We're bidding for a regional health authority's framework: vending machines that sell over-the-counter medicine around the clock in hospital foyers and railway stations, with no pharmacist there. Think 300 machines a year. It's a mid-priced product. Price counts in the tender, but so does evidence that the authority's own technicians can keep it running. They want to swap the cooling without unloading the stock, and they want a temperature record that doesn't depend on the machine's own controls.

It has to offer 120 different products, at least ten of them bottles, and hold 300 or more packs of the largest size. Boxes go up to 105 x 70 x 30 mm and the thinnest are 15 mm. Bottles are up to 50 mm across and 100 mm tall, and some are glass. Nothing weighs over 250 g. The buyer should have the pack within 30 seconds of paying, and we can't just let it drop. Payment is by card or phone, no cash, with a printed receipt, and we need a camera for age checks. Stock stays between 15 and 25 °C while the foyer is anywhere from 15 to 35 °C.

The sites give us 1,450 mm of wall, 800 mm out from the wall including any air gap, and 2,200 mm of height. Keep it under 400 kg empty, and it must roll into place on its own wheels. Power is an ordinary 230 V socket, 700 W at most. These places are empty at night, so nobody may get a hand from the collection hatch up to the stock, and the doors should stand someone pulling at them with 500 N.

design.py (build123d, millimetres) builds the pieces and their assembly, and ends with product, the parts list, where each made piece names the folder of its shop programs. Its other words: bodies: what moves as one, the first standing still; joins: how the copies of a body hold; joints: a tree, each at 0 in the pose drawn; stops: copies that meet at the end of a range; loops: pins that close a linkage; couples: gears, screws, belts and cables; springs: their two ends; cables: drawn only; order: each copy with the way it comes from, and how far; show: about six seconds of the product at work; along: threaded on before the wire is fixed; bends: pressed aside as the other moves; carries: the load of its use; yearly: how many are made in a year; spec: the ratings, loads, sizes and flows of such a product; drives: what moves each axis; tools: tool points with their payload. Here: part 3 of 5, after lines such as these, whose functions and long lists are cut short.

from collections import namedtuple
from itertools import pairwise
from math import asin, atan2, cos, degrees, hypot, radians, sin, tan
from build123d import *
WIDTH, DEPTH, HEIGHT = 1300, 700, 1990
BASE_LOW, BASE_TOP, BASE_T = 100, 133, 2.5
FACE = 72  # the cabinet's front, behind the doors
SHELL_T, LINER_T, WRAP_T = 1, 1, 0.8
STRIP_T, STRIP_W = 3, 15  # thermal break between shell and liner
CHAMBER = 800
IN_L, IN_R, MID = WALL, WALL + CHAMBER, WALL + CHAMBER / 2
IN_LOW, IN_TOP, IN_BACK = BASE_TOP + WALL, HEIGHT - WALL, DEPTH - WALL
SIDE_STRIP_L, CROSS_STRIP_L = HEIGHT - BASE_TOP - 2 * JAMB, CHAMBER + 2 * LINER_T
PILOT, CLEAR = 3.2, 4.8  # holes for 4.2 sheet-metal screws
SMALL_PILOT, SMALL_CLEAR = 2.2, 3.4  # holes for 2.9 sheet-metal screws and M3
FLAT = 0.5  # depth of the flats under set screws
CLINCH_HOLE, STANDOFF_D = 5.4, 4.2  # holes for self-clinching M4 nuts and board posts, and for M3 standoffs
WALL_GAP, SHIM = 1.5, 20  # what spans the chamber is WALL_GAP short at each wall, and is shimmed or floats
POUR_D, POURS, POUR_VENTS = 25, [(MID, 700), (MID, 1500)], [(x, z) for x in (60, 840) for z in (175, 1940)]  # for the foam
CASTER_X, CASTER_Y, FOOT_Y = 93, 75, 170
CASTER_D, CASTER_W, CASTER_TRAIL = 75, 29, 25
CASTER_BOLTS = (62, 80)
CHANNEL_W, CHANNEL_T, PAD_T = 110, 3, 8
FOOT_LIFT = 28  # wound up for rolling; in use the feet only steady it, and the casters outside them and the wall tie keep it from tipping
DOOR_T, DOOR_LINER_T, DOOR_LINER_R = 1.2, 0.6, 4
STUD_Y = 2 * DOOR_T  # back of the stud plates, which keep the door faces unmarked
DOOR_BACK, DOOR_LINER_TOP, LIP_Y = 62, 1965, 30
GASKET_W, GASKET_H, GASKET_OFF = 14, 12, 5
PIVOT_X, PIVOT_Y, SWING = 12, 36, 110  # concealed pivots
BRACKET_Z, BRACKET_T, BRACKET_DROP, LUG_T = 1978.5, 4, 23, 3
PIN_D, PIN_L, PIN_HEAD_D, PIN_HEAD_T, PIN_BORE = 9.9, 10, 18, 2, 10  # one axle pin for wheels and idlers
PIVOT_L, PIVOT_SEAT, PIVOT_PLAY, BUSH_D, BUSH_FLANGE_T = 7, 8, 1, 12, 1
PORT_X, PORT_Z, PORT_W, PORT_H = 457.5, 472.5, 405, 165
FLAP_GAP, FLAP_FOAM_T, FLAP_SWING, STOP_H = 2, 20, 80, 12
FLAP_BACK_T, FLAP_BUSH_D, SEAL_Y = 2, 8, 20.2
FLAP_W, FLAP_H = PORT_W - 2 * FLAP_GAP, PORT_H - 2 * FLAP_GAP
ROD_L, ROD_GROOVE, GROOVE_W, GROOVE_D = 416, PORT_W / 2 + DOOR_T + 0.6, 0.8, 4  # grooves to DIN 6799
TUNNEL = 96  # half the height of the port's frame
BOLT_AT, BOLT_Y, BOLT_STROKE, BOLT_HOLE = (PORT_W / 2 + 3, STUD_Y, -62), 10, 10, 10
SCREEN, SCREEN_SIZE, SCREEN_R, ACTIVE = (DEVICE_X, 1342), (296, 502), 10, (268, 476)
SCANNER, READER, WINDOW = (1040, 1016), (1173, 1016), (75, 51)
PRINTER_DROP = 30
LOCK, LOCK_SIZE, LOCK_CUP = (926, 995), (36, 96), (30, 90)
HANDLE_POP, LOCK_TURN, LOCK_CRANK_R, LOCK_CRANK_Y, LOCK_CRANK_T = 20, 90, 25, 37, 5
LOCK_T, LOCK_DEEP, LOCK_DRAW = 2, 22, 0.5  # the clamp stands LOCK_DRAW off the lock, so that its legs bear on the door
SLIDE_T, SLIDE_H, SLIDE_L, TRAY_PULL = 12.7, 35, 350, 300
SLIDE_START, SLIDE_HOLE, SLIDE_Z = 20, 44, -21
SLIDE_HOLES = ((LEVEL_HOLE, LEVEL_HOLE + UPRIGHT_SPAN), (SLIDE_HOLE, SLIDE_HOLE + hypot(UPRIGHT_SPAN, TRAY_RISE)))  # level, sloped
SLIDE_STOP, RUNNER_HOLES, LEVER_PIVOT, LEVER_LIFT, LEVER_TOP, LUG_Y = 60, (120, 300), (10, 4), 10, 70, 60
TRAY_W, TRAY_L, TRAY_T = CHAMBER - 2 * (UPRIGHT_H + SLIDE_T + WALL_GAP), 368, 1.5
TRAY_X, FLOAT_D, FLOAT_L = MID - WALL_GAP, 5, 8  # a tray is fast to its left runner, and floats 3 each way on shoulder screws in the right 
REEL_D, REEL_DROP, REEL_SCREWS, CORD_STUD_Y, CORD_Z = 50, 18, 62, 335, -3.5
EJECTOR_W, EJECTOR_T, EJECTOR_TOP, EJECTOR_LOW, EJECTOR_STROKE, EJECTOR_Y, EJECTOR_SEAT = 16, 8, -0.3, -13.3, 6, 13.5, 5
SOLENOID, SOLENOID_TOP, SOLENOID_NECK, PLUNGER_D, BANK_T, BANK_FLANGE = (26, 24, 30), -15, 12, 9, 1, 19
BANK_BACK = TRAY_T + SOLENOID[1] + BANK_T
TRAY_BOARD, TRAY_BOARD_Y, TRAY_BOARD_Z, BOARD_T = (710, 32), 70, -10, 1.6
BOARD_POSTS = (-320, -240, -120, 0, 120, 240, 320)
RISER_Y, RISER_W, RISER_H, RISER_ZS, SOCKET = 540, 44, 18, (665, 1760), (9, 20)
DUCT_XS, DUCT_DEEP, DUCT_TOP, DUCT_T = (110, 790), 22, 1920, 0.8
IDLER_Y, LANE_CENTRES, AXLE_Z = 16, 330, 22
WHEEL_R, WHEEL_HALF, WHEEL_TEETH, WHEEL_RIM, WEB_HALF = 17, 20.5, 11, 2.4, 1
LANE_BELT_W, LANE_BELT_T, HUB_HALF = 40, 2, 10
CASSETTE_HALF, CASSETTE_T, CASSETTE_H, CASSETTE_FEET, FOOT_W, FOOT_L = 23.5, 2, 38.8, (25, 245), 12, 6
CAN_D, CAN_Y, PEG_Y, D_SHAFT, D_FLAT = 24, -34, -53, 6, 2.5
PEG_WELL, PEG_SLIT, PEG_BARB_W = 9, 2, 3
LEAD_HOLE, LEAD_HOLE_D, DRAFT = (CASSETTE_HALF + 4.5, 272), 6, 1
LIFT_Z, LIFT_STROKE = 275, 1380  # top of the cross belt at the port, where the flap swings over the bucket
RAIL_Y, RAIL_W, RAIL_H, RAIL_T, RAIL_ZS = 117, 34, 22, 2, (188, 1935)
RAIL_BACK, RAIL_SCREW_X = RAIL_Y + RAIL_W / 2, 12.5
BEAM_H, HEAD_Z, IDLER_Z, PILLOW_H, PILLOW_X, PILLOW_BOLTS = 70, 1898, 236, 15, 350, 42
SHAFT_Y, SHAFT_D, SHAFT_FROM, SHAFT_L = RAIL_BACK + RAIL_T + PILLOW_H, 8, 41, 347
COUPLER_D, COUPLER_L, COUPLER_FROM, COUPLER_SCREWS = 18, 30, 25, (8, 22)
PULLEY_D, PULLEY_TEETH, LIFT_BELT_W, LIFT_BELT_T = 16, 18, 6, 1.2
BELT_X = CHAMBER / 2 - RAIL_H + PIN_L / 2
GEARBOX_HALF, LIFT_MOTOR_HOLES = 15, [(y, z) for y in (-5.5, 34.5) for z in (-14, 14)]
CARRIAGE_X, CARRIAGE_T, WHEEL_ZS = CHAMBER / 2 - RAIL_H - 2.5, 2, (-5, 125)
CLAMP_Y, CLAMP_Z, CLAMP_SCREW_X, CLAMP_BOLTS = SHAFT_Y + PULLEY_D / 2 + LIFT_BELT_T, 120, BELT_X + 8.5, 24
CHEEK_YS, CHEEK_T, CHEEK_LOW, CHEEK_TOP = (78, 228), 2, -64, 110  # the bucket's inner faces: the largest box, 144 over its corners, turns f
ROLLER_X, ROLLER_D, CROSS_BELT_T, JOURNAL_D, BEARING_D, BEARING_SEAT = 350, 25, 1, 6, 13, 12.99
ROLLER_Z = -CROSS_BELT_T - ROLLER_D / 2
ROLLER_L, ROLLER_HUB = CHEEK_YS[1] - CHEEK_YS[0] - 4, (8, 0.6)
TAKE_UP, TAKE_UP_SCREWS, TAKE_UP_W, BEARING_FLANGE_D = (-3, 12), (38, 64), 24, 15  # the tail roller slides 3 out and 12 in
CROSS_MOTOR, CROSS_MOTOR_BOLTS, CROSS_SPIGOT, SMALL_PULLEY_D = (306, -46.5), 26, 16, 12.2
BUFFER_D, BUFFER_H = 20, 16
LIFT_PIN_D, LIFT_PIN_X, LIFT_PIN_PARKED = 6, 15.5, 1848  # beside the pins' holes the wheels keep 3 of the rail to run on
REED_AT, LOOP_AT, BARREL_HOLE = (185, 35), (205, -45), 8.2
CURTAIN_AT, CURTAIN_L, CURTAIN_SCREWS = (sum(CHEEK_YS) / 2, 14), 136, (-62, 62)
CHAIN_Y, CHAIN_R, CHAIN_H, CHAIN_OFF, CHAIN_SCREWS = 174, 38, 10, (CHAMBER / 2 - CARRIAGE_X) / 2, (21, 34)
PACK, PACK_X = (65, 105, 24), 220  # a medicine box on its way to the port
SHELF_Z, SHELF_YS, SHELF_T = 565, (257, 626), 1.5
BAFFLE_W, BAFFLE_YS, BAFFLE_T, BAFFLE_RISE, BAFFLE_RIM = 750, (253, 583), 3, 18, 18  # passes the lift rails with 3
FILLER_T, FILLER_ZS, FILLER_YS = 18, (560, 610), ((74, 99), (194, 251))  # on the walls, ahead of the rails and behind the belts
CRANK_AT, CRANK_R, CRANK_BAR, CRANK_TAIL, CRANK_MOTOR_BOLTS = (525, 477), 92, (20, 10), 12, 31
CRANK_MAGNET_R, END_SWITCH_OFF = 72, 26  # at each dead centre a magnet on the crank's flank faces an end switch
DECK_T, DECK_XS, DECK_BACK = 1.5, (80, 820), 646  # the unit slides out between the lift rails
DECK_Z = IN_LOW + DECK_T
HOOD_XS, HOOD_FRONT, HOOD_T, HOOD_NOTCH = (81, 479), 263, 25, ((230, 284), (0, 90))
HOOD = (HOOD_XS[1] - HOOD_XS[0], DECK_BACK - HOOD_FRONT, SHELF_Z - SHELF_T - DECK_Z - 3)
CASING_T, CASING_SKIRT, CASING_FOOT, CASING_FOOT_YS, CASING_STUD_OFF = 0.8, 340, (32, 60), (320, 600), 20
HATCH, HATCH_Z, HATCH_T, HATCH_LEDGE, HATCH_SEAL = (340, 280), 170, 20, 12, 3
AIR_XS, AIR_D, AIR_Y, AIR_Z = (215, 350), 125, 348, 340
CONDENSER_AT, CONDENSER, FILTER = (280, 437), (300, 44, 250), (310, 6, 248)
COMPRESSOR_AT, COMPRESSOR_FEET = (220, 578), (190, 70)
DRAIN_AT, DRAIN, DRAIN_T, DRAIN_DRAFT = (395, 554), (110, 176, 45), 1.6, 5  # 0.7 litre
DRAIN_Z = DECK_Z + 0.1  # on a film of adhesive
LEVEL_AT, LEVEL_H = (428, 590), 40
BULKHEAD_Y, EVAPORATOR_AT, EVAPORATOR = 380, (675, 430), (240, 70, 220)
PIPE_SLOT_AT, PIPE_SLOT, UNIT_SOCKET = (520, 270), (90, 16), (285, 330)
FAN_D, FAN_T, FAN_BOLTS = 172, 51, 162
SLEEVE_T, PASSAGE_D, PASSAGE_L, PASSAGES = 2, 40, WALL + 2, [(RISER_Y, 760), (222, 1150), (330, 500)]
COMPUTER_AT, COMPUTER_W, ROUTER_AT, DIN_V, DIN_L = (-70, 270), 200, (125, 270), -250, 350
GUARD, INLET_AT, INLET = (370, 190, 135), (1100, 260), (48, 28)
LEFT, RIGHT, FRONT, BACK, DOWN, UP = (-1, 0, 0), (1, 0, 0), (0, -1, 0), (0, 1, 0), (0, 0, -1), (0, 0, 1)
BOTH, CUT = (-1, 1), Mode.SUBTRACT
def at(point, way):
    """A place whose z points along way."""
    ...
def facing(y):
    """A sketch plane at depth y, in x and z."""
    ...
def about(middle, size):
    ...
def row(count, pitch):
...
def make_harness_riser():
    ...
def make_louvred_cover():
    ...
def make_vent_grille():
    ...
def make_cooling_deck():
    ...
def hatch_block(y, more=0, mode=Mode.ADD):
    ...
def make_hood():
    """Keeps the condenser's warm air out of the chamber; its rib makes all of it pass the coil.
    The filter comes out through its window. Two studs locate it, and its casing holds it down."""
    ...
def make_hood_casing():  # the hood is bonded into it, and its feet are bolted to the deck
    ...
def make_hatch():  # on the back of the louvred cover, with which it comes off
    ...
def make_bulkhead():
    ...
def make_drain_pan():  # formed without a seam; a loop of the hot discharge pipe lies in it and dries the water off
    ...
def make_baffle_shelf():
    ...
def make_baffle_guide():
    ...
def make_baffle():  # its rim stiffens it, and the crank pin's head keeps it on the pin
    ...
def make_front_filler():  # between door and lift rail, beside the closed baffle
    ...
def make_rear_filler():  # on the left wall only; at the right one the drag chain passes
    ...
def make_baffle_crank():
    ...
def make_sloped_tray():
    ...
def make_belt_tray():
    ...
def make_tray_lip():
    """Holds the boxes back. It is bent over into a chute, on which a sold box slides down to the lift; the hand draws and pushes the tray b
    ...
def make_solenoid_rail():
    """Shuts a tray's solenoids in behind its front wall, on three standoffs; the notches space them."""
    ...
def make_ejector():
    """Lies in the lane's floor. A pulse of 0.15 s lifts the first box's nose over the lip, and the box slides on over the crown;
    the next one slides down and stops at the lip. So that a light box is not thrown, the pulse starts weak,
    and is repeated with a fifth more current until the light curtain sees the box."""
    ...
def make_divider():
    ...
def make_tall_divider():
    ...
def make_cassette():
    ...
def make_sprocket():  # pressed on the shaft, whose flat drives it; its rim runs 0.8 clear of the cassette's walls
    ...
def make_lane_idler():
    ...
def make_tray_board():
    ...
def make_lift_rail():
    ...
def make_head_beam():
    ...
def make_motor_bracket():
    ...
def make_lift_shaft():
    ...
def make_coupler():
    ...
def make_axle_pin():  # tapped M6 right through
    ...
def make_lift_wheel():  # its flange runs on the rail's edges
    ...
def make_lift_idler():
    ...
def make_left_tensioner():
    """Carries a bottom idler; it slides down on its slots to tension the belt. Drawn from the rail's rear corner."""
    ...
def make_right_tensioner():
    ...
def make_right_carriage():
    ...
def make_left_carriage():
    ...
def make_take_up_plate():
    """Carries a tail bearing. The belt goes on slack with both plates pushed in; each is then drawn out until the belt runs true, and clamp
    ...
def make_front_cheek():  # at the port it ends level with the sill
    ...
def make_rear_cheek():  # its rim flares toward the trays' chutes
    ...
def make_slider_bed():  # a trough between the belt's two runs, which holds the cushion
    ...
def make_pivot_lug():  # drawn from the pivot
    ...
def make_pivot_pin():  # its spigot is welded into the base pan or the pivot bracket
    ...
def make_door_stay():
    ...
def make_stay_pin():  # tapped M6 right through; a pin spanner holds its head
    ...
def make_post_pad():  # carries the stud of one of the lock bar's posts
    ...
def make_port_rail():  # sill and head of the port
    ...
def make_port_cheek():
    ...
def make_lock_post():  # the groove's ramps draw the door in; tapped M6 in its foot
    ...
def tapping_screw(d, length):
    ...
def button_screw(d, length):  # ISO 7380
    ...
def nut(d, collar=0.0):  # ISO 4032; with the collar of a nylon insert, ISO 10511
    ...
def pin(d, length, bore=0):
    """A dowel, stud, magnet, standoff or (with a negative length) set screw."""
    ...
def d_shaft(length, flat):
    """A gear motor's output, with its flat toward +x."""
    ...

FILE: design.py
def shoulder_screw(d, length, thread_l):  # ISO 7379; its thread is one size under its shoulder
    with BuildPart() as part:
        r, top = d / 2, length + 0.75 * d
        turned([(0, -thread_l), (r - 0.5, -thread_l), (r - 0.5, 0), (r, 0), (r, length), (r + 2, length), (r + 2, top), (0, top)])
        with BuildSketch(Plane.XY.offset(top)):
            RegularPolygon(r / 2, 6, major_radius=False)
        extrude(amount=-2.5, mode=CUT)
    return part.part


def make_flange_screw():  # ISO 7380-2, M6 x 12
    button = button_screw(6, 12)
    with BuildPart() as part:
        add(button)
        boss(13.6, (0, 0, 0), UP, 1.2)
    return part.part


def make_wall_shim():
    with BuildPart() as part:
        block(WALL_GAP, SHIM, SHIM)
        block(WALL_GAP, (-CLEAR / 2, SHIM), CLEAR, CUT)
    return part.part


def make_clinch_nut():
    with BuildPart() as part:
        turned([(2, -0.9), (CLINCH_HOLE / 2, -0.9), (CLINCH_HOLE / 2, 0), (3.95, 0), (3.95, 2), (2, 2)])
    return part.part


def flanged_bush(bore, d, length, flange_d, flange_t):
    with BuildPart() as part:
        turned([(bore / 2, -flange_t), (flange_d / 2, -flange_t), (flange_d / 2, 0), (d / 2, 0), (d / 2, length), (bore / 2, length)])
    return part.part


def make_e_clip():
    with BuildPart() as part:
        boss(9, (0, 0, 0), UP, 0.7)
        holes(GROOVE_D, [(0, 0, 0)], UP)
        block((0, 5), 3.3, 2, CUT)
    return part.part


# ======================================================================== bought units
def make_caster_plate():
    with BuildPart() as part:
        with BuildSketch(Plane.XY.offset(BASE_LOW)):
            RectangleRounded(79, 100, 8)
            with Locations(*corners(*CASTER_BOLTS)):
                Circle(4.5, mode=CUT)
        extrude(amount=-4)
        boss(56, (0, 0, BASE_LOW - 4), DOWN, 7)
        boss(14, (0, 0, BASE_LOW - 4), DOWN, 17)
    return part.part


def make_caster_fork():
    with BuildPart() as part:
        axle = (-CASTER_TRAIL, CASTER_D / 2)
        with BuildSketch(Plane.YZ) as side:
            Polygon((-34, 84), (-37, 27), (-15, 27), (24, 70), (24, 84), align=None)
            fillet(side.vertices().group_by(Axis.Y)[0], 8)
        extrude(amount=23, both=True)
        block(40, 100, (0, 80), CUT)
        boss(54, (0, 0, 82), UP, 7)
        boss(14.1, (0, 0, 78), UP, 12, CUT)
        boss(10, (-27, *axle), RIGHT, 54)
        for s in BOTH:
            boss(13, (s * 23, *axle), (s, 0, 0), 4)
        extrude(bent(Plane.YZ, [(-60, 72), (-46, 80), (-30, 80)], 2.5), 14, both=True)  # brake pedal
    return part.part


def make_caster_wheel():
    with BuildPart() as part:
        Cylinder(CASTER_D / 2, CASTER_W)
        fillet(part.edges().filter_by(GeomType.CIRCLE), 3)
        for s in BOTH:
            boss(52, (0, 0, s * 11), (0, 0, s), 5, CUT)
        Cylinder(11, 39.4)
        Cylinder(5.05, 40, mode=CUT)
    return part.part


def make_levelling_foot():
    with BuildPart() as part:
        turned([(0, 0), (23, 0), (23, 5), (10, 11), (6, 11), (6, 139), (0, 139)])
        with BuildSketch(Plane.XY.offset(11)):
            RegularPolygon(8.5, 6, major_radius=False)
        extrude(amount=8)
    return part.part


def slide_stops(x, y):
    """The lugs, above and below the screws' heads, that end a slide's travel."""
    for s in BOTH:
        block(x, y, (s * 7, s * 13))


def make_slide():
    with BuildPart() as part:
        block((0, 11), (SLIDE_START, SLIDE_START + SLIDE_L), SLIDE_H)
        inside = (SLIDE_START, SLIDE_START + SLIDE_L - 2)
        block((3.5, 9.8), inside, SLIDE_H - 2.4, CUT)
        block((1.2, 3.5), inside, SLIDE_H - 7, CUT)
        block((9, 11), inside, 22, CUT)
        slide_stops((1.2, 6), (SLIDE_STOP - 10, SLIDE_STOP))
        holes(4.5, [(0, y, 0) for pair in SLIDE_HOLES for y in pair], RIGHT)
        edge = SLIDE_H / 2
        extrude(outline(Plane.YZ.offset(6), [(LUG_Y - 12, edge), (LUG_Y, edge), (LUG_Y - 1.6, edge + 5), (LUG_Y - 5, edge + 5)]), 4)  # the lever's lug
    return part.part


def make_runner():
    with BuildPart() as part:
        inside = (SLIDE_START, SLIDE_START + SLIDE_L - 2)
        block((3.6, 9.7), inside, SLIDE_H - 2.6)
        block((9, SLIDE_T), (2, inside[1]), 20)
        block((0, 8), inside, SLIDE_H - 7, CUT)
        slide_stops((2, 8), (SLIDE_STOP + TRAY_PULL, inside[1]))
        holes(9, [(SLIDE_T, y, 0) for pair in SLIDE_HOLES for y in pair], RIGHT)  # for the slide's screws and their driver
        holes(4, [(SLIDE_T, y, 0) for y in RUNNER_HOLES], RIGHT)
        holes(5.1, [(SLIDE_T, *LEVER_PIVOT)], RIGHT)
    return part.part


def make_slide_lever():  # rides up the lug and drops behind it
    with BuildPart() as part:
        low, high = SLIDE_H / 2, SLIDE_H / 2 + 5.2
        extrude(outline(Plane.YZ.offset(7), [(3, -3), (17, -3), (17, high), (LUG_Y - 1.6, high), (LUG_Y + 0.05, low), (LUG_Y + 4, low), (LUG_Y + 14, 30),
                                             (22, 30), (22, LEVER_TOP), (10, LEVER_TOP), (10, LEVER_TOP - 5), (13, LEVER_TOP - 5), (13, 30), (8, 26)]), 1.9)
        boss(5, (7, *LEVER_PIVOT), RIGHT, 5.5)
    return part.part


def grommet(hole, t):
    with BuildPart() as part:
        r = hole / 2
        turned([(r - 1, 1.5), (r + 1.5, 1.5), (r + 1.5, 0), (r, 0), (r, -t), (r + 1.5, -t), (r + 1.5, -t - 1.5), (r - 1, -t - 1.5)])
    return part.part


def make_edge_trim():  # where the buyer's hand passes over the front cheek
    with BuildPart() as part:
        block(PORT_W + 60, CHEEK_T + 2.4, (-8, 1.5))
        fillet(part.edges().filter_by(Axis.X).group_by(Axis.Z)[-1], 1.4)
        block(CHAMBER, CHEEK_T, (-8, 0), CUT)
    return part.part


def make_hood_seal():  # squeezed from 6 to 4 between hood and back wall
    with BuildPart() as part:
        wide, _, high = HOOD
        block((0, wide), (-6, 0), (0, high))
        block((HOOD_T, wide - HOOD_T), (-6, 0), (0, high - HOOD_T), CUT)
    return part.part


def make_air_stop():  # shuts the gap beside the bulkhead, which squeezes it from 25 to 18
    with BuildPart() as part:
        block((-45, 0), (-7, 18), (DECK_Z + 3, SHELF_Z - SHELF_T))
    return part.part


def make_hood_putty():
    with BuildPart() as part:
        block((HOOD[0] - 12, HOOD[0]), *HOOD_NOTCH)
    return part.part


def make_bulkhead_putty():
    with BuildPart() as part:
        with BuildSketch(facing(8)):
            SlotOverall(*PIPE_SLOT, rotation=90)
        extrude(amount=8)
    return part.part


def make_hatch_seal():  # squeezed from 4.5 to 3 between hatch and hood
    with BuildPart() as part:
        hatch_block((HATCH_T, HATCH_T + 1.5 * HATCH_SEAL))
        hatch_block((0, 2 * HATCH_T), -10, CUT)
    return part.part


def make_air_filter():
    with BuildPart() as part:
        wide, deep, high = FILTER
        block(wide, (-deep, 0), high)
        with BuildSketch(facing(-1)):
            with GridLocations(96, 120, 3, 2):
                Rectangle(90, 114)
        extrude(amount=deep, mode=CUT)
        holes(8.1, FILTER_MAGNETS, BACK, 3)
    return part.part


def make_filter_drier():  # on the condenser's outlet
    with BuildPart() as part:
        boss(6, (0, 0, 0), BACK, 19)
        boss(6, (0, 16, 0), DOWN, 95)
        boss(16, (0, 16, -12), DOWN, 70)
    return part.part


def make_unit_socket():
    with BuildPart() as part:
        block((0, 40), 56, (0, 3))
        block((0, 40), 30, (0, 24))
        block((0, 12), 24, (4, 20), CUT)
        block((0, 12), 4, (4, 22), CUT)
        holes(4.5, SOCKET_SCREWS, UP)
    return part.part


def make_unit_plug():
    with BuildPart() as part:
        block((-35, 0), 30, (1, 24))
        block((0, 12), 24, (4, 20))
        block((0, 12), 4, (4, 22))
    return part.part


def make_tray_reel():
    """Its spring all but carries an empty sloped tray, and its damper lets a full one out at 0.17 m/s; it winds in freely."""
    with BuildPart() as part:
        boss(REEL_D, (0, 0, 0), UP, DUCT_DEEP - 3)
        block(REEL_SCREWS + 14, 16, (0, 2))
        boss(10, (0, REEL_DROP, 0), UP, DUCT_DEEP)
        holes(3, [(0, REEL_DROP, DUCT_DEEP)], UP, 2)
        holes(4.5, [(u, 0, 0) for u in about(0, REEL_SCREWS)], UP)
    return part.part


def make_reel_cord():
    return pin(1.5, (Vector(CORDS[0][1]) - Vector(CORDS[0][0])).length)


def make_cord_eye():
    with BuildPart() as part:
        boss(9, (0, 0, 0), UP, 1)
        block(4, (0, 8), (0, 1))
        block(4, (6, 16), (0, 4))
        holes(4.3, [(0, 0, 0)], UP)
    return part.part


def make_chain_bracket():  # the end link, on a foot that is screwed on sideways
    with BuildPart() as part:
        block((0, 40), 12, (0, 3))
        block((0, 14), CHAIN_H, (0, CHAIN_OFF + 6))
        block((0, 14), 7, about(CHAIN_OFF, 7), CUT)
        holes(SMALL_CLEAR, [(u, 0, 0) for u in CHAIN_SCREWS], UP)
    return part.part


def make_pile_strip():  # wipes the flap's side
    with BuildPart() as part:
        block((0, FLAP_GAP + 0.3), about(SEAL_Y, 5), (STOP_H - TUNNEL, TUNNEL - STOP_H))
    return part.part


def make_flap_brush():  # hangs from the port's head onto the flap's front edge
    with BuildPart() as part:
        block(FLAP_W, (2, 14), (TUNNEL - 1, TUNNEL))
        block(FLAP_W, (2, 3), (FLAP_H / 2, TUNNEL))
    return part.part


def make_antenna():
    with BuildPart() as part:
        turned([(0, -16), (6, -16), (6, 0), (24, 0), (24, 6), (19, 14), (0, 14)])
    return part.part


def make_solenoid():  # its return spring is inside
    with BuildPart() as part:
        block(*SOLENOID[:2], (SOLENOID_TOP - SOLENOID[2], SOLENOID_TOP))
        chamfer(part.edges().filter_by(Axis.X), 1)
        boss(SOLENOID_NECK, (0, 0, SOLENOID_TOP), UP, 1.2)
        boss(PLUNGER_D + 0.1, (0, 0, -42), UP, 30, CUT)
    return part.part


def make_plunger():
    with BuildPart() as part:
        r = PLUNGER_D / 2
        turned([(0, -42), (r, -42), (r, EJECTOR_LOW), (2, EJECTOR_LOW), (2, EJECTOR_LOW + EJECTOR_SEAT - 0.3), (0, EJECTOR_LOW + EJECTOR_SEAT - 0.3)])
    return part.part

def make_lane_motor():  # a flat four-stage gearbox with the can and a split snap peg on the output's side
    with BuildPart() as part:
        with BuildSketch(Plane.YZ.offset(CASSETTE_HALF)):
            with Locations((-22, 0)):
                RectangleRounded(76, 32, 5)
        extrude(amount=11)
        boss(CAN_D, (CASSETTE_HALF, CAN_Y, 0), LEFT, 30)
        boss(7, (CASSETTE_HALF, PEG_Y, 0), RIGHT, PEG_WELL, CUT)  # the prongs spring from the foot of this well
        boss(5, (CASSETTE_HALF + PEG_WELL, PEG_Y, 0), LEFT, PEG_WELL + 2.1)
        with Locations(at((CASSETTE_HALF - 2.1, PEG_Y, 0), LEFT)):
            Cone(3, 2.2, 3, align=(Align.CENTER, Align.CENTER, Align.MIN))
        block((0, CASSETTE_HALF + PEG_WELL), about(PEG_Y, 6), PEG_SLIT, CUT)
        for s in BOTH:
            block((0, CASSETTE_HALF), (PEG_Y + s * PEG_BARB_W / 2, PEG_Y + s * 4), 8, CUT)
        boss(D_SHAFT + 0.1, (CASSETTE_HALF, 0, 0), RIGHT, 9, CUT)
    return part.part


def make_lane_output():
    with BuildPart() as part:
        boss(D_SHAFT, (-CASSETTE_HALF, 0, 0), RIGHT, 2 * CASSETTE_HALF + 9)
        block((-CASSETTE_HALF, HUB_HALF), (D_FLAT, D_SHAFT), D_SHAFT, CUT)
    return part.part


def make_lane_belt():
    with BuildPart() as part:
        extrude(band(Plane.YZ, (0, AXLE_Z), (LANE_CENTRES, AXLE_Z), 2 * WHEEL_R, LANE_BELT_T), LANE_BELT_W / 2, both=True)
    return part.part


def make_board_post():  # self-clinching, with a snap top whose barbs stand across the board's slot
    with BuildPart() as part:
        seat = TRAY_BOARD_Z - BOARD_T - 0.1
        turned([(0, 0), (CLINCH_HOLE / 2, 0), (CLINCH_HOLE / 2, TRAY_BOARD_Z), (1.95, TRAY_BOARD_Z), (1.95, seat), (2.4, seat), (1.5, seat - 2.5), (0, seat - 2.5)])
        block(6, 1.2, (TRAY_BOARD_Z + 4, seat - 3), CUT)
    return part.part


def make_tray_socket():  # keyed, eight poles, snapped into the riser
    with BuildPart() as part:
        wide, high = SOCKET
        block(wide, (0, 12), high)
        block(wide + 2, (-10, 0), high + 4)
        extrude(outline(Plane.YZ, [(1.1, -high / 2 - 0.6), (6, -high / 2), (6, high / 2), (1.1, high / 2 + 0.6)]), 2, both=True)
        block(wide - 2, (-10, 0), high - 2, CUT)
        block(2, (-10, 0), (0, high / 2 + 0.5), CUT)
    return part.part


def make_tray_plug():
    with BuildPart() as part:
        wide, high = SOCKET
        block(wide - 2, (-10, 0), high - 2)
        block(2, (-10, 0), (0, high / 2 + 0.5))
        block(wide, (-22, -10), high + 1)
    return part.part


def make_lift_motor():  # self-locking worm gear, motor can and two-channel magnetic encoder
    with BuildPart() as part:
        with BuildSketch(Plane.YZ):
            with Locations((14.5, 0)):
                RectangleRounded(58, 40, 5)
        extrude(amount=GEARBOX_HALF, both=True)
        boss(38, (0, 43.5, 0), BACK, 60)
        boss(32, (0, 103.5, 0), BACK, 14)
        holes(SHAFT_D + 0.1, [(0, 0, 0)], RIGHT, GEARBOX_HALF)
        holes(4, [(GEARBOX_HALF, *p) for p in LIFT_MOTOR_HOLES], RIGHT, 8)
    return part.part


def make_lift_output():
    with BuildPart() as part:
        boss(SHAFT_D, (1 - SHAFT_FROM, 0, 0), RIGHT, 2 * SHAFT_FROM - 2)
        for s in BOTH:
            block((s * COUPLER_FROM, s * SHAFT_FROM), (SHAFT_D / 2 - FLAT, SHAFT_D), SHAFT_D, CUT)
    return part.part


def make_pillow_block():
    with BuildPart() as part:
        block((-PILLOW_H, 5 - PILLOW_H), 55, 13)
        block((-PILLOW_H, 0), 24, 13)
        Cylinder(13.5, 13)
        Cylinder(6.05, 13, mode=CUT)
        holes(4.8, [(-PILLOW_H, y, 0) for y in about(0, PILLOW_BOLTS)], RIGHT)
    return part.part


def make_pillow_ring():
    with BuildPart() as part:
        turned([(SHAFT_D / 2, -6.5), (6, -6.5), (6, 6.6), (8, 6.6), (8, 13.5), (SHAFT_D / 2, 13.5)])
        boss(4, (0, 0, 10), RIGHT, 9, CUT)
    return part.part


def toothed_pulley(d, teeth, bore, hub, tap):
    """Flanges at z = 0 and 8, teeth between them, and a hub with its set screw's hole."""
    with BuildPart() as part:
        with BuildSketch():
            Circle(d / 2)
            with PolarLocations(d / 2, teeth):
                Circle(0.8 * d / teeth, mode=CUT)
        extrude(amount=8)
        for z in (0, 7.4):
            boss(d + 4, (0, 0, z), UP, 0.6)
        boss(d, (0, 0, 8), UP, hub)
        holes(bore, [(0, 0, 0)], UP, 8 + hub)
        boss(tap, (0, 0, 8 + hub / 2), RIGHT, d, CUT)
    return part.part


def make_lift_belt():
    with BuildPart() as part:
        extrude(band(Plane.YZ, (0, IDLER_Z), (0, HEAD_Z), PULLEY_D, LIFT_BELT_T), LIFT_BELT_W / 2, both=True)
    return part.part


def make_belt_clamp():  # its toothed groove takes both ends of the belt
    with BuildPart() as part:
        block((-5, 13.5), (-4, 0), 40)
        block(LIFT_BELT_W + 0.4, (-LIFT_BELT_T, 0), 40, CUT)
        holes(3, [(CLAMP_SCREW_X - BELT_X, 0, z) for z in about(0, CLAMP_BOLTS)], BACK)
    return part.part


def make_cross_belt():
    with BuildPart() as part:
        extrude(band(facing(sum(CHEEK_YS) / 2), (-ROLLER_X, ROLLER_Z), (ROLLER_X, ROLLER_Z), ROLLER_D, CROSS_BELT_T), ROLLER_L / 2 - 1, both=True)
    return part.part


def make_medicine_box():
    with BuildPart() as part:
        block(*PACK[:2], (0, PACK[2]))
    return part.part


def make_drive_belt():
    with BuildPart() as part:
        extrude(band(facing(CHEEK_YS[1] + 14), (ROLLER_X, ROLLER_Z), CROSS_MOTOR, SMALL_PULLEY_D, 0.8), 3, both=True)
    return part.part


def gear_motor(d, gearbox, can, spigot, shaft, bolts):
    """A round spur gear motor behind z = 0, with two M3 holes in its face."""
    with BuildPart() as part:
        boss(d, (0, 0, 0), DOWN, gearbox)
        boss(d - 2, (0, 0, -gearbox), DOWN, can)
        boss(spigot, (0, 0, 0), UP, 2)
        holes(shaft + 0.1, [(0, 0, 0)], UP, 10)
        holes(3, [(x, 0, 0) for x in about(0, bolts)], UP, 7)
    return part.part


def make_lift_pin():  # goes through both flanges of a rail; its sprung detent is drawn as a ridge
    with BuildPart() as part:
        r, end = LIFT_PIN_D / 2, RAIL_W + 0.2
        turned([(0, -10), (5, -10), (5, 0), (r, 0), (r, end), (r + 0.5, end), (r - 0.5, end + 2.3), (0, end + 2.3)])
    return part.part


def make_light_bar():
    with BuildPart() as part:
        block(CURTAIN_L, 14, (0, 6))
        holes(SMALL_CLEAR, [(u, 0, 0) for u in CURTAIN_SCREWS], UP, 7)
        holes(4, [(x, 0, 6) for x in row(9, 13.5)], UP, 1)
    return part.part


def snap_barrel(t, length, bore=0):
    """A reed switch or cable bush that snaps into a sheet of thickness t."""
    with BuildPart() as part:
        turned([(bore / 2, -0.8), (5.5, -0.8), (5.5, 0), (4, 0), (4, t + 0.2), (4.5, t + 0.2), (4, t + 2.5), (4, length), (bore / 2, length)])
    return part.part


def make_limit_switch():
    with BuildPart() as part:
        block((-10, 26), 16, (0, 3))
        block(20, 16, (0, 12))
        holes(4.5, [(20, 0, 0)], UP)
    return part.part


def make_climate_probe():
    with BuildPart() as part:
        block((0, 14), 26, 58)
        for z in row(4, 7):
            block((12, 14), 18, about(z, 3), CUT)
    return part.part


def make_logger():
    with BuildPart() as part:
        block((0, 18), 44, 84)
        fillet(part.edges().filter_by(Axis.X), 6)
        block((17, 18), 32, (0, 28), CUT)
    return part.part


def make_compressor():  # on four rubber mounts
    with BuildPart() as part:
        with BuildSketch(Plane.XY.offset(12)):
            SlotOverall(170, 130)
        extrude(amount=155)
        fillet(part.edges().group_by(Axis.Z)[-1] + part.edges().group_by(Axis.Z)[0], 40)
        block(COMPRESSOR_FEET[0] + 24, COMPRESSOR_FEET[1] + 24, (12, 15))
        block((80, 108), 46, (70, 115))
        for x, y in corners(*COMPRESSOR_FEET):
            boss(22, (x, y, 0), UP, 12)
        holes(5.5, [(x, y, 0) for x, y in corners(*COMPRESSOR_FEET)], UP, 16)
    return part.part


def finned_coil(size):
    """A coil about its middle, with its fan's shroud toward +y; one fin in four is drawn."""
    wide, deep, high = size
    with BuildPart() as part:
        block(wide, deep, high)
        block(wide - 3, (-deep / 2, deep / 2 - 6), high - 3, CUT)
        holes(FAN_D - 26, [(0, deep / 2, 0)], BACK, 7)
        holes(4, [(0, deep / 2, z) for z in about(0, FAN_BOLTS)], BACK, 7)
        with BuildSketch():
            with Locations((0, -5)):
                with GridLocations(12, 1, wide // 12 - 1, 1):
                    Rectangle(0.6, deep - 12)
        extrude(amount=high / 2, both=True)
        with BuildSketch(Plane.YZ):
            with Locations(*((-5, z) for z in row(4, 50))):
                Circle(4)
        extrude(amount=wide / 2, both=True)
    return part.part


def make_condenser():
    coil = finned_coil(CONDENSER)
    with BuildPart() as part:
        wide, deep, high = CONDENSER
        with Locations((0, 0, high / 2)):
            add(coil)
        block(wide + 46, deep, (0, DECK_T))
        for s in BOTH:
            block((s * wide / 2, s * (wide / 2 + 23)), (deep / 2 - 1, deep / 2), (0, high))
        holes(5.5, [(x - CONDENSER_AT[0], 0, 0) for x, _ in COIL_STUDS], UP)
    return part.part


def make_evaporator():  # with its drip tray
    coil = finned_coil(EVAPORATOR)
    with BuildPart() as part:
        wide, deep, high = EVAPORATOR
        block(wide + 10, (-deep / 2 - 12, deep / 2), (-high / 2 - 12, -high / 2))
        block(wide + 7, (-deep / 2 - 10.5, deep / 2 - 4), (-high / 2 - 10.5, -high / 2), CUT)
        add(coil)
    return part.part


def make_fan_frame():
    with BuildPart() as part:
        r = FAN_D / 2
        turned([(r - 13, 0), (r, 0), (r, 5), (r - 10, 5), (r - 10, FAN_T), (r - 13, FAN_T)])
        for turn in (45, 135):
            with Locations(Pos(0, 0, FAN_T - 2) * Rot(0, 0, turn)):
                Box(FAN_D - 24, 8, 4)
        boss(56, (0, 0, FAN_T), DOWN, 12)
        boss(8, (0, 0, FAN_T), DOWN, 40)
        holes(4.5, [(x, 0, 0) for x in about(0, FAN_BOLTS)], UP)
    return part.part


def make_fan_rotor():
    with BuildPart() as part:
        boss(56, (0, 0, 6), UP, FAN_T - 18.1)
        with PolarLocations(47, 5):
            with Locations(Pos(0, 0, 22) * Rot(35, 0, 0)):
                Box(46, 34, 1.5)
        boss(8.1, (0, 0, FAN_T), DOWN, 40.1, CUT)
    return part.part


def make_gasket():  # hollow, with a magnetic strip; the shut door squeezes it from 12 to 10
    with BuildPart() as part:
        with BuildSketch(facing(DOOR_BACK)):
            size = [v + 2 * GASKET_OFF for v in (CHAMBER, IN_TOP - IN_LOW)]
            Rectangle(*(v + 2 * GASKET_W for v in size))
            Rectangle(*size, mode=CUT)
        extrude(amount=-GASKET_H)
    return part.part


def make_bolt_case():  # with a switch that reads the bolt
    with BuildPart() as part:
        block((0, 54), (0, DOOR_T), 56)
        block((0, 54), (0, 24), 26)
        boss(8.1, (0, BOLT_Y, 0), RIGHT, 25 + BOLT_STROKE, CUT)
        holes(4.5, [(x - BOLT_AT[0], 0, z - BOLT_AT[2]) for x, _, z in BOLT_STUDS], BACK)
    return part.part


def ears(points):
    """The lugs by which a device sits on its studs."""
    for x, z in points:
        block(about(x, 22), (STUD_Y, STUD_Y + EAR_T), about(z, 22))
    holes(4.5, [(x, DOOR_T, z) for x, z in points], BACK)


def make_touchscreen():
    with BuildPart() as part:
        with BuildSketch(facing(DOOR_T)):
            RectangleRounded(*SCREEN_SIZE, SCREEN_R)
        extrude(amount=DOOR_T + 3)
        chamfer(part.edges().group_by(Axis.Y)[0], 1)
        block(ACTIVE[0] + 2.4, (-3, 0), ACTIVE[1] + 2.4, CUT)
        block(SCREEN_SIZE[0] + 10, (DOOR_T, 32), SCREEN_SIZE[1] + 10)
        block(200, (32, 44), 260)
        holes(4, [(x, 44, z) for x, z in corners(100, 100)], BACK)  # VESA 100
        ears(SCREEN_EARS)
    return part.part


def make_screen_glass():
    with BuildPart() as part:
        block(ACTIVE[0], (-3, 0), ACTIVE[1])
    return part.part


def make_camera():
    with BuildPart() as part:
        block(120, (DOOR_T, 26), 32)
        holes(10, [(x, DOOR_T, 0) for x in row(3, 30)], BACK, 3)
        ears(CAMERA_EARS)
    return part.part


def make_speaker():
    with BuildPart() as part:
        revolve(outline(Plane.XY, [(0, 9), (23, DOOR_T), (26, DOOR_T), (26, 5), (16, 15), (16, 26), (0, 26)]), Axis.Y)
        ears(SPEAKER_EARS)
    return part.part


def make_scanner():  # a white light funnel round the imager
    with BuildPart() as part:
        block(WINDOW[0], (-1, DOOR_T), WINDOW[1])
        block(WINDOW[0] + 6, (DOOR_T, 42), WINDOW[1] + 6)
        with BuildSketch(facing(-1)):
            Rectangle(WINDOW[0] - 6, WINDOW[1] - 6)
        with BuildSketch(facing(18)):
            Rectangle(15, 13)
        loft(mode=CUT)
        ears(WINDOW_EARS)
    return part.part


def make_card_reader():
    with BuildPart() as part:
        block(WINDOW[0], (-1, DOOR_T), WINDOW[1])
        block(WINDOW[0] + 6, (DOOR_T, 22), WINDOW[1] + 6)
        ears(WINDOW_EARS)
    return part.part


def make_printer():  # with its roll of 58 paper
    with BuildPart() as part:
        block(84, (4, 60), (-PRINTER_DROP, 24))
        block(74, (2, 4), 12)
        block(62, (2, 20), 2, CUT)
        block(70, (60, 120), (-PRINTER_DROP, 22))
        block(62, (60, 120), (8 - PRINTER_DROP, 22), CUT)
        boss(12, (-35, 102, 16), RIGHT, 70)
        boss(70, (-29, 102, 16), RIGHT, 58)
        holes(4, PRINTER_SCREWS, UP, 7.5)
    return part.part


def make_lock_body():
    with BuildPart() as part:
        block(LOCK_SIZE[0], (-3, 0), LOCK_SIZE[1])
        chamfer(part.edges().group_by(Axis.Y)[0], 1)
        block(LOCK_CUP[0], (0, LOCK_DEEP), LOCK_CUP[1])
        boss(24, (0, LOCK_DEEP, 0), BACK, LOCK_CRANK_Y - LOCK_DEEP - 0.3)
        block(26, (-3, 14), 86, CUT)
        boss(18.1, (0, 0, 0), BACK, LOCK_CRANK_Y, CUT)
        holes(4, LOCK_SCREWS, BACK, 7)
    return part.part


def make_lock_handle():  # with its tubular key cylinder
    with BuildPart() as part:
        block(25, (-3, 14), 85)
        chamfer(part.edges().group_by(Axis.Y)[0], 0.8)
        boss(18, (0, 14, 0), BACK, 16)
        boss(21, (0, -3, 0), FRONT, 1.5)
        with BuildSketch(facing(-4.5)):
            Circle(5)
            Circle(3.5, mode=CUT)
        extrude(amount=-4, mode=CUT)
        block(8.1, (1, 30), 8.1, CUT)
    return part.part


def make_lock_spindle():
    with BuildPart() as part:
        end = LOCK_CRANK_Y + LOCK_CRANK_T - 0.2
        block(8, (2, end), 8)
        boss(18, (0, 30, 0), BACK, LOCK_CRANK_Y - 30)
        boss(5, (0, end, 0), FRONT, 10, CUT)
    return part.part


def flanged_case(wide, high, deep):
    """A finned case with a screw flange above and below, and a row of sockets on its underside."""
    with BuildPart() as part:
        block(wide, high, (0, deep))
        block(wide, high + 28, (0, EAR_T))
        holes(CLEAR, [(0, v, 0) for v in about(0, high + 16)], UP)
        for x in row(wide // 24, 22):
            block(about(x, 14), about(-high / 2, 12), (9, 17), CUT)
            block(about(x, 12), high, (deep - 3, deep), CUT)
    return part.part


def make_din_rail():  # EN 60715, 35 x 7.5
    with BuildPart() as part:
        with BuildSketch(Plane.YZ):
            Polygon((0, 0), (13.5, 0), (13.5, 6.5), (17.5, 6.5), (17.5, 7.5), (12.5, 7.5), (12.5, 1), (0, 1), align=None)
            mirror(about=Plane.YZ)
        extrude(amount=DIN_L / 2, both=True)
        holes(CLEAR, [(u, 0, 0) for u, _, _ in UNIT_SCREWS[4:]], UP)
    return part.part


def din_unit(wide, high, deep, nose=0):
    """A unit whose foot snaps over the rail's flanges."""
    with BuildPart() as part:
        block(wide, high, (5, deep - nose))
        block(wide, 45, (5, deep))
        block(wide, 35.2, (6.4, 7.5), CUT)
        block(wide, 34, (5, 7.5), CUT)
    return part.part


def make_mains_inlet():  # IEC 60320 C14, with fuse and filter
    with BuildPart() as part:
        wide, high = INLET
        block(wide + 4, (0, 2), high + 4)
        block(wide, (-50, 0), high)
        extrude(outline(Plane.YZ, [(-1.3, -high / 2 - 0.7), (-1.3, high / 2 + 0.7), (-8, high / 2), (-8, -high / 2)]), 5, both=True)
        block(24.5, (-15, 2), 16.5, CUT)
        for x, z in ((-7, -2), (0, 2), (7, -2)):
            block(about(x, 2), (-15, -2), about(z, 4))
    return part.part


if __name__ == "__main__":
    here = Location()
    sheet_screw = tapping_screw(4.2, 9.5)
    m3x6, m4x6, m4x8, m4x10, m4x16, m6x10, m6x12 = (button_screw(*size) for size in ((3, 6), (4, 6), (4, 8), (4, 10), (4, 16), (6, 10), (6, 12)))
    caster_bolt, buffer_screw, liner_screw, bar_screw = button_screw(8, 16), tapping_screw(4.2, 25), tapping_screw(2.9, 6.5), tapping_screw(2.9, 13)
    m4_stud, post_stud, deck_stud, compressor_stud = pin(4, 10), pin(6, 12), pin(5, 12), pin(5, 25)
    m4_nut, m5_nut, earth_nut, m12_nut, clinch_nut = nut(4, 1.8), nut(5, 1.5), nut(4), nut(12), make_clinch_nut()
    set_screw, small_set_screw, magnet, standoff = pin(4, -5), pin(3, -3), pin(15, 3), pin(STANDOFF_D, 10, 3)
    channel, pad, side_panel, side_strip, cross_strip = make_caster_channel(), make_caster_pad(), make_side_panel(), make_side_strip(), make_cross_strip()
    air_sleeve, cable_sleeve, upright = make_air_sleeve(), make_cable_sleeve(), make_upright()
    caster_plate, caster_fork, caster_wheel, foot = make_caster_plate(), make_caster_fork(), make_caster_wheel(), make_levelling_foot()
    slide, runner, slide_lever, tray_board, board_post = make_slide(), make_runner(), make_slide_lever(), make_tray_board(), make_board_post()
    tray_socket, tray_plug, sloped_tray, solenoid_rail = make_tray_socket(), make_tray_plug(), make_sloped_tray(), make_solenoid_rail()
    solenoid, plunger, ejector, low_divider, tall_divider = make_solenoid(), make_plunger(), make_ejector(), make_divider(), make_tall_divider()
    cassette, sprocket, lane_idler = make_cassette(), make_sprocket(), make_lane_idler()
    lane_motor, lane_output, lane_belt = make_lane_motor(), make_lane_output(), make_lane_belt()
    fan_frame, fan_rotor, guide, limit_switch = make_fan_frame(), make_fan_rotor(), make_baffle_guide(), make_limit_switch()
    rail, shaft, coupler, pillow_block, pillow_ring = make_lift_rail(), make_lift_shaft(), make_coupler(), make_pillow_block(), make_pillow_ring()
    axle_pin, lift_wheel, lift_idler, lift_belt, belt_clamp = make_axle_pin(), make_lift_wheel(), make_lift_idler(), make_lift_belt(), make_belt_clamp()
    pulley, small_pulley = toothed_pulley(PULLEY_D, PULLEY_TEETH, SHAFT_D, 7, 4), toothed_pulley(SMALL_PULLEY_D, 20, JOURNAL_D, 5.5, 3)
    take_up_plate, outer_ring, inner_ring = make_take_up_plate(), flanged_bush(8.3, BEARING_D, 4, BEARING_FLANGE_D, 1), pin(8.2, 5, JOURNAL_D)
    buffer, light_bar, chain_bracket, wall_shim = pin(BUFFER_D, BUFFER_H, 4.5), make_light_bar(), make_chain_bracket(), make_wall_shim()
    tray_reel, reel_cord, cord_eye = make_tray_reel(), make_reel_cord(), make_cord_eye()
    lift_pin, front_filler = make_lift_pin(), make_front_filler()
    float_screw, crank_screw = shoulder_screw(FLOAT_D, FLOAT_L, 5), shoulder_screw(6, 10, 9.5)
    pivot_pin, flange_screw, stay_stud, post_pad = make_pivot_pin(), make_flange_screw(), pin(6, 10), make_post_pad()
    pile_strip, pour_cover, small_magnet = make_pile_strip(), pin(POUR_D + 15, 0.5), pin(8, 3)
    pivot_lug, pivot_bush, flap_bush = make_pivot_lug(), flanged_bush(PIN_BORE, BUSH_D, 5, 18, BUSH_FLANGE_T), flanged_bush(6, FLAP_BUSH_D, 4, 12, 1)
    port_rail, port_cheek, e_clip, lock_post, speaker, relay = make_port_rail(), make_port_cheek(), make_e_clip(), make_lock_post(), make_speaker(), din_unit(18, 82, 68, 20)
    earth_washer, lane_grommet, sleeve_putty = pin(8, 1, 4.3), grommet(LEAD_HOLE_D, TRAY_T), pin(PASSAGE_D - 2 * SLEEVE_T - 0.1, 12)
    tray_lip, bank_standoff, roof_brace, door_stay, stay_pin = make_tray_lip(), pin(STANDOFF_D, SOLENOID[1] + BANK_T, 3), make_roof_brace(), make_door_stay(), make_stay_pin()
    on_rail = lambda u: PANEL * Pos(u, DIN_V, 0)
    flipped = Pos(0, 0, PIN_HEAD_T + PIN_L) * Rot(180, 0, 0)

    assembly = Compound(children=[
        here * make_base_pan(),  # Base pan-1
        *[Pos(x, 0, BASE_LOW) * channel for x in (CASTER_X, WIDTH - CASTER_X)],  # Caster channel
        *[c * Pos(0, 0, BASE_LOW + CHANNEL_T) * pad for c in CASTERS],  # Caster pad
        *[Pos(x, 0, (BASE_TOP + HEIGHT) / 2) * Rot(0, turn, 0) * side_panel for x, turn in ((0, 0), (WIDTH, 180))],  # Side panel
        here * make_roof(),  # Roof-1
        here * make_wall_tie(),  # Wall tie-1
        *[Pos(*p) * sheet_screw for p in TIE_SCREWS],  # Tie screw
        *[b * roof_brace for b in BRACES],  # Roof brace
        here * make_back_panel(),  # Back panel-1
        here * make_partition(),  # Partition-1
        here * make_sill(),  # Sill-1
        here * make_keeper_angle(),  # Keeper angle-1
        Pos(PIVOT_XS[0], PIVOT_Y, BRACKET_Z) * make_left_pivot_bracket(),  # Left pivot bracket-1
        Pos(PIVOT_XS[1], PIVOT_Y, BRACKET_Z) * make_right_pivot_bracket(),  # Right pivot bracket-1
        *[b * at(p, FRONT) * Pos(0, 0, SHELL_T + BRACKET_T) * flange_screw for b in BRACES for p in BRACKET_SCREWS],  # Bracket screw
        here * make_liner_wrap(),  # Liner wrap-1
        here * make_left_liner(),  # Left liner-1
        here * make_right_liner(),  # Right liner-1
        *[Pos(x, FACE + STRIP_W / 2, (IN_LOW + IN_TOP) / 2) * side_strip for x in about(MID, CROSS_STRIP_L + STRIP_T)],  # Side strip
        *[Pos(MID, FACE + STRIP_W / 2, z) * Rot(0, 90, 0) * cross_strip for z in (IN_LOW - WRAP_T - STRIP_T / 2, IN_TOP + WRAP_T + STRIP_T / 2)],  # Cross strip
        *[place * air_sleeve for x in AIR_XS for place in (Pos(x, AIR_Y, BASE_TOP), at((x, DEPTH - 2 * SHELL_T, AIR_Z), FRONT))],  # Air sleeve
        *[at((IN_R - 1, *p), RIGHT) * cable_sleeve for p in PASSAGES],  # Cable sleeve
        *[at((IN_R + 20, *p), RIGHT) * sleeve_putty for p in PASSAGES],  # Sleeve putty
        here * make_cabinet_foam(),  # Cabinet foam-1
        *[at((x, y, z), BACK) * pour_cover for y in (DEPTH - SHELL_T, DOOR_BACK) for x, z in POURS],  # Pour cover
        *[c * caster_plate for c in CASTERS],  # Caster plate
        *[c * caster_fork for c in CASTERS],  # Caster fork
        *[c * at((0, -CASTER_TRAIL, CASTER_D / 2), RIGHT) * caster_wheel for c in CASTERS],  # Caster wheel
        *[c * at((*p, BASE_LOW - 4), DOWN) * caster_bolt for c in CASTERS for p in corners(*CASTER_BOLTS)],  # Caster bolt
        *[Pos(*p, FOOT_LIFT) * foot for p in FEET],  # Levelling foot
        *[at((*p, BASE_LOW), DOWN) * m12_nut for p in FEET],  # Foot nut
        VENT_PLACE * make_vent_grille(),  # Vent grille-1
        *[VENT_PLACE * Pos(*p, SHELL_T) * sheet_screw for p in VENT_SCREWS],  # Grille screw
        *[r * tray_reel for r in REELS],  # Tray reel
        *[r * Pos(u, 0, 2) * sheet_screw for r in REELS for u in about(0, REEL_SCREWS)],  # Reel screw
        here * make_rear_duct(),  # Rear duct-1
        *[at(p, FRONT) * sheet_screw for p in DUCT_SCREWS],  # Duct screw
        *[u * upright for u in UPRIGHTS],  # Upright
        *[u * at(p, RIGHT) * sheet_screw for u in UPRIGHTS for p in UPRIGHT_SCREWS],  # Upright screw
        here * make_harness_riser(),  # Harness riser-1
        *[at(p, LEFT) * sheet_screw for p in RISER_SCREWS],  # Riser screw
        *[Pos(*p) * tray_socket for p in SOCKETS],  # Tray socket
        *[Pos(*p) * tray_plug for p in SOCKETS],  # Tray plug
        Pos(IN_R, 400, 1880) * Rot(0, 0, 180) * make_climate_probe(),  # Climate probe-1
        Pos(IN_L, 400, 1880) * make_logger(),  # Logger-1

        here * make_cooling_deck(),  # Cooling deck-1
        *[Pos(*p, IN_LOW) * compressor_stud for p in COMPRESSOR_STUDS],  # Compressor stud
        *[Pos(*p, IN_LOW) * compressor_stud for p in HOOD_STUDS],  # Hood stud
        *[Pos(*p, IN_LOW) * deck_stud for p in COIL_STUDS + BULKHEAD_STUDS + CASING_STUDS],  # Deck stud
        *[Pos(*p, DECK_Z + z) * m5_nut for studs, z in ((COMPRESSOR_STUDS, 15), (COIL_STUDS + BULKHEAD_STUDS, DECK_T), (CASING_STUDS, CASING_T)) for p in studs],  # Deck nut
        Pos(*COMPRESSOR_AT, DECK_Z) * make_compressor(),  # Compressor-1
        Pos(*CONDENSER_AT, DECK_Z) * make_condenser(),  # Condenser-1
        DRIER * make_filter_drier(),  # Filter drier-1
        FILTER_PLACE * make_air_filter(),  # Air filter-1
        *[FILTER_PLACE * at(p, FRONT) * small_magnet for p in FILTER_MAGNETS],  # Filter magnet
        here * make_bulkhead(),  # Bulkhead-1
        Pos(EVAPORATOR_AT[0], BULKHEAD_Y - EVAPORATOR[1] / 2, EVAPORATOR_AT[1]) * make_evaporator(),  # Evaporator-1
        *[f * fan_frame for f in FANS],  # Fan frame
        *[f * fan_rotor for f in FANS],  # Fan rotor
        *[f * Pos(u, 0, 5) * m4x10 for f in FANS for u in about(0, FAN_BOLTS)],  # Fan screw
        Pos(*DRAIN_AT, DRAIN_Z) * make_drain_pan(),  # Drain pan-1
        Pos(*LEVEL_AT, DRAIN_Z + DRAIN_T) * pin(14, LEVEL_H),  # Level switch-1
        UNIT_CONNECTOR * make_unit_socket(),  # Unit socket-1
        UNIT_CONNECTOR * make_unit_plug(),  # Unit plug-1
        *[UNIT_CONNECTOR * Pos(*p) * sheet_screw for p in SOCKET_SCREWS],  # Socket screw
        *[Pos(*p) * sheet_screw for p in DECK_SCREWS],  # Deck screw
        Pos(HOOD_XS[0], HOOD_FRONT, DECK_Z) * make_hood(),  # Hood-1
        here * make_hood_casing(),  # Hood casing-1

        Pos(HOOD_XS[0], HOOD_FRONT, DECK_Z) * make_hood_putty(),  # Hood putty-1
        Pos(HOOD_XS[0], IN_BACK, DECK_Z) * make_hood_seal(),  # Hood seal-1
        Pos(PIPE_SLOT_AT[0], BULKHEAD_Y, PIPE_SLOT_AT[1]) * make_bulkhead_putty(),  # Bulkhead putty-1
        Pos(IN_R, BULKHEAD_Y + DECK_T, 0) * make_air_stop(),  # Air stop-1
        here * make_baffle_shelf(),  # Baffle shelf-1
        *[at(p, way) * sheet_screw for points, way in zip(SHELF_SCREWS, (RIGHT, LEFT)) for p in points],  # Shelf screw
        *[s * wall_shim for s in SHIMS],  # Wall shim
        COVER_PLACE * make_louvred_cover(),  # Louvred cover-1
        HATCH_PLACE * make_hatch(),  # Hatch-1
        HATCH_PLACE * make_hatch_seal(),  # Hatch seal-1
        *[COVER_PLACE * Pos(*p, SHELL_T) * m4x6 for p in COVER_SCREWS],  # Cover screw
        *[COVER_PLACE * at((*p, -DECK_T), DOWN) * clinch_nut for p in COVER_SCREWS],  # Cover nut
        *[g * guide for g in GUIDES],  # Baffle guide
        *[g * Pos(*p) * sheet_screw for g in GUIDES for p in GUIDE_SCREWS],  # Guide screw
        Pos(MID, 0, SHELF_Z + BAFFLE_RISE) * make_baffle(),  # Baffle-1
        *[Pos(x, 0, 0) * front_filler for x in (IN_L, IN_R - FILLER_T)],  # Front filler
        Pos(IN_L, 0, 0) * make_rear_filler(),  # Rear filler-1
        Pos(*CRANK_AT, SHELF_Z - SHELF_T) * gear_motor(37, 28, 34, 12, D_SHAFT, CRANK_MOTOR_BOLTS),  # Baffle motor-1
        Pos(*CRANK_AT, SHELF_Z - SHELF_T - 10) * Rot(0, 0, -90) * d_shaft(26, 12),  # Baffle motor shaft-1
        *[Pos(x, CRANK_AT[1], SHELF_Z) * m3x6 for x in about(CRANK_AT[0], CRANK_MOTOR_BOLTS)],  # Baffle motor screw
        CRANK * make_baffle_crank(),  # Baffle crank-1
        CRANK * at((0, -D_FLAT - 5, CRANK_BAR[1] / 2), FRONT) * set_screw,  # Crank set screw-1
        CRANK * Pos(0, CRANK_R, CRANK_BAR[1]) * crank_screw,  # Crank pin-1
        *[s * limit_switch for s in END_SWITCHES + SWITCHES],  # Limit switch
        *[s * Pos(20, 0, 3) * sheet_screw for s in END_SWITCHES + SWITCHES],  # Switch screw
        *[CRANK * at((s * CRANK_BAR[0] / 2, CRANK_MAGNET_R, CRANK_BAR[1] / 2), (s, 0, 0)) * small_magnet for s in BOTH],  # Crank magnet
        LIFT * at((CARRIAGE_X, 91, 38), RIGHT) * magnet,  # Switch magnet-1
        at((IN_R - 8, DOOR_BACK, SWITCHES[1].position.Z), BACK) * magnet,  # Switch magnet-2

        TRAYS[0] * make_belt_tray(),  # Belt tray-1
        *[t * sloped_tray for t in TRAYS[1:]],  # Sloped tray
        *[t * tray_lip for t in TRAYS[1:]],  # Tray lip
        *[t * s * slide for t in TRAYS for s in SLIDES],  # Slide
        *[t * s * runner for t in TRAYS for s in SLIDES],  # Runner
        *[t * SLIDES[0] * slide_lever for t in TRAYS],  # Slide lever
        *[c * m4_stud for c in CORD_STUDS],  # Cord stud
        *[c * Pos(0, 0, TRAY_T) * cord_eye for c in CORD_STUDS],  # Cord eye
        *[c * Pos(0, 0, TRAY_T + 1) * m4_nut for c in CORD_STUDS],  # Cord nut
        *[at(a, Vector(b) - Vector(a)) * reel_cord for a, b in CORDS],  # Reel cord
        *[t * s * at((1.2, y, 0), RIGHT) * sheet_screw for s in SLIDES for k, t in enumerate(TRAYS) for y in SLIDE_HOLES[k > 0]],  # Slide screw
        *[t * SLIDES[0] * at((SLIDE_T + TRAY_T, y, 0), RIGHT) * m4x6 for t in TRAYS for y in RUNNER_HOLES],  # Runner screw
        *[t * SLIDES[1] * at((SLIDE_T, y, 0), RIGHT) * float_screw for t in TRAYS for y in RUNNER_HOLES],  # Float screw
        *[t * UNDER_TRAY * tray_board for t in TRAYS],  # Tray board
        *[t * Pos(x, TRAY_BOARD_Y, 0) * board_post for t in TRAYS for x in BOARD_POSTS],  # Board post
        *[t * solenoid_rail for t in TRAYS[1:]],  # Solenoid rail
        *[t * at((x, BANK_BACK, z), FRONT) * bank_standoff for t in TRAYS[1:] for x, _, z in SOLENOID_SCREWS],  # Rail standoff
        *[t * at(p, FRONT) * m3x6 for t in TRAYS[1:] for p in SOLENOID_SCREWS],  # Solenoid screw
        *[c * solenoid for c in EJECTORS],  # Solenoid
        *[c * plunger for c in EJECTORS],  # Plunger
        *[c * ejector for c in EJECTORS],  # Ejector
        *[t * Pos(x, 0, 0) * low_divider for t in TRAYS[1:] for x in DIVIDER_XS],  # Divider
        *[TRAYS[0] * Pos(x, 0, 0) * tall_divider for x in BELT_WALLS],  # Tall divider
        *[TRAYS[0] * Pos(x, 0, 0) * Pos(*LEAD_HOLE) * lane_grommet for x in BELT_XS],  # Grommet
        *[lane * cassette for lane in LANES],  # Cassette
        *[lane * lane_belt for lane in LANES],  # Lane belt
        *[lane * Pos(0, 0, AXLE_Z) * Rot(0, 90, 0) * lane_idler for lane in LANES],  # Lane idler
        *[d * Rot(0, 90, 0) * sprocket for d in LANE_DRIVES],  # Sprocket
        *[d * lane_motor for d in LANE_DRIVES],  # Lane motor
        *[d * lane_output for d in LANE_DRIVES],  # Lane motor shaft

        *[r * rail for r in RAILS],  # Lift rail
        *[r * at(p, RIGHT) * sheet_screw for r in RAILS for p in RAIL_SCREWS],  # Rail screw
        *[r * at(p, RIGHT) * buffer for r in RAILS for p in BUFFERS],  # Buffer
        *[r * at(p, RIGHT) * Pos(0, 0, BUFFER_H) * buffer_screw for r in RAILS for p in BUFFERS],  # Buffer screw
        *[at((x, RAIL_Y - RAIL_W / 2, LIFT_PIN_PARKED), BACK) * lift_pin for x in about(MID, CHAMBER - 2 * LIFT_PIN_X)],  # Lift pin
        HEAD * make_head_beam(),  # Head beam-1
        *[at((x, RAIL_BACK + RAIL_T, z), BACK) * sheet_screw for x in about(MID, CHAMBER - 2 * RAIL_SCREW_X) for z in (*BEAM_SCREW_ZS, *TENSION_SCREW_ZS)],  # Portal screw
        HEAD * make_motor_bracket(),  # Motor bracket-1
        HEAD * make_lift_motor(),  # Lift motor-1
        HEAD * make_lift_output(),  # Lift motor shaft-1
        *[HEAD * at((GEARBOX_HALF + RAIL_T, *p), RIGHT) * m4x8 for p in LIFT_MOTOR_HOLES],  # Lift motor screw
        *[h * Pos(0, 0, COUPLER_FROM) * coupler for h in HALVES],  # Coupler
        *[h * Pos(0, 0, SHAFT_FROM) * shaft for h in HALVES],  # Lift shaft
        *[h * Pos(0, 0, PILLOW_X) * pillow_block for h in HALVES],  # Pillow block
        *[h * Pos(0, 0, PILLOW_X) * Rot(180, 0, 0) * pillow_ring for h in HALVES],  # Pillow ring
        *[HEAD * at((x, 5 - PILLOW_H, z), BACK) * m4x16 for x, z in corners(2 * PILLOW_X, PILLOW_BOLTS)],  # Pillow screw
        *[HEAD * at((x, -PILLOW_H - RAIL_T, z), FRONT) * m4_nut for x, z in corners(2 * PILLOW_X, PILLOW_BOLTS)],  # Pillow nut
        *[h * Pos(0, 0, BELT_X + 4) * Rot(180, 0, 0) * pulley for h in HALVES],  # Lift pulley
        *[h * at((SHAFT_D / 2 + 5 - flat, 0, z), RIGHT) * set_screw for h in HALVES for z, flat in SET_SCREWS],  # Shaft set screw
        Pos(IN_L, RAIL_BACK, 0) * make_left_tensioner(),  # Left tensioner-1
        Pos(IN_R, RAIL_BACK, 0) * make_right_tensioner(),  # Right tensioner-1
        *[a * flipped * axle_pin for a in AXLES + IDLER_AXLES],  # Axle pin
        *[a * at((0, 0, -CARRIAGE_T), DOWN) * m6x12 for a in AXLES + IDLER_AXLES],  # Axle screw
        *[a * Pos(0, 0, 0.2) * lift_wheel for a in AXLES],  # Lift wheel
        *[a * Pos(0, 0, 0.2) * lift_idler for a in IDLER_AXLES],  # Lift idler
        *[Pos(x, SHAFT_Y, 0) * lift_belt for x in about(MID, 2 * BELT_X)],  # Lift belt
        *[at((IN_L, REED_AT[0], LIFT_Z + REED_AT[1] + z), RIGHT) * magnet for z in LIFT_STOPS],  # Shelf magnet
        LIFT * make_left_carriage(),  # Left carriage-1
        LIFT * make_right_carriage(),  # Right carriage-1
        *[LIFT * Pos(s * BELT_X, CLAMP_Y, CLAMP_Z) * Rot(0, 180 * (s < 0), 0) * belt_clamp for s in BOTH],  # Belt clamp
        *[LIFT * at((s * CLAMP_SCREW_X, CLAMP_Y + CARRIAGE_T, z), BACK) * m3x6 for s in BOTH for z in about(CLAMP_Z, CLAMP_BOLTS)],  # Clamp screw
        LIFT * make_front_cheek(),  # Front cheek-1
        LIFT * Pos(PORT_X - MID, CHEEK_YS[0] - CHEEK_T / 2, CHEEK_TOP) * make_edge_trim(),  # Edge trim-1
        LIFT * make_rear_cheek(),  # Rear cheek-1
        LIFT * make_slider_bed(),  # Slider bed-1
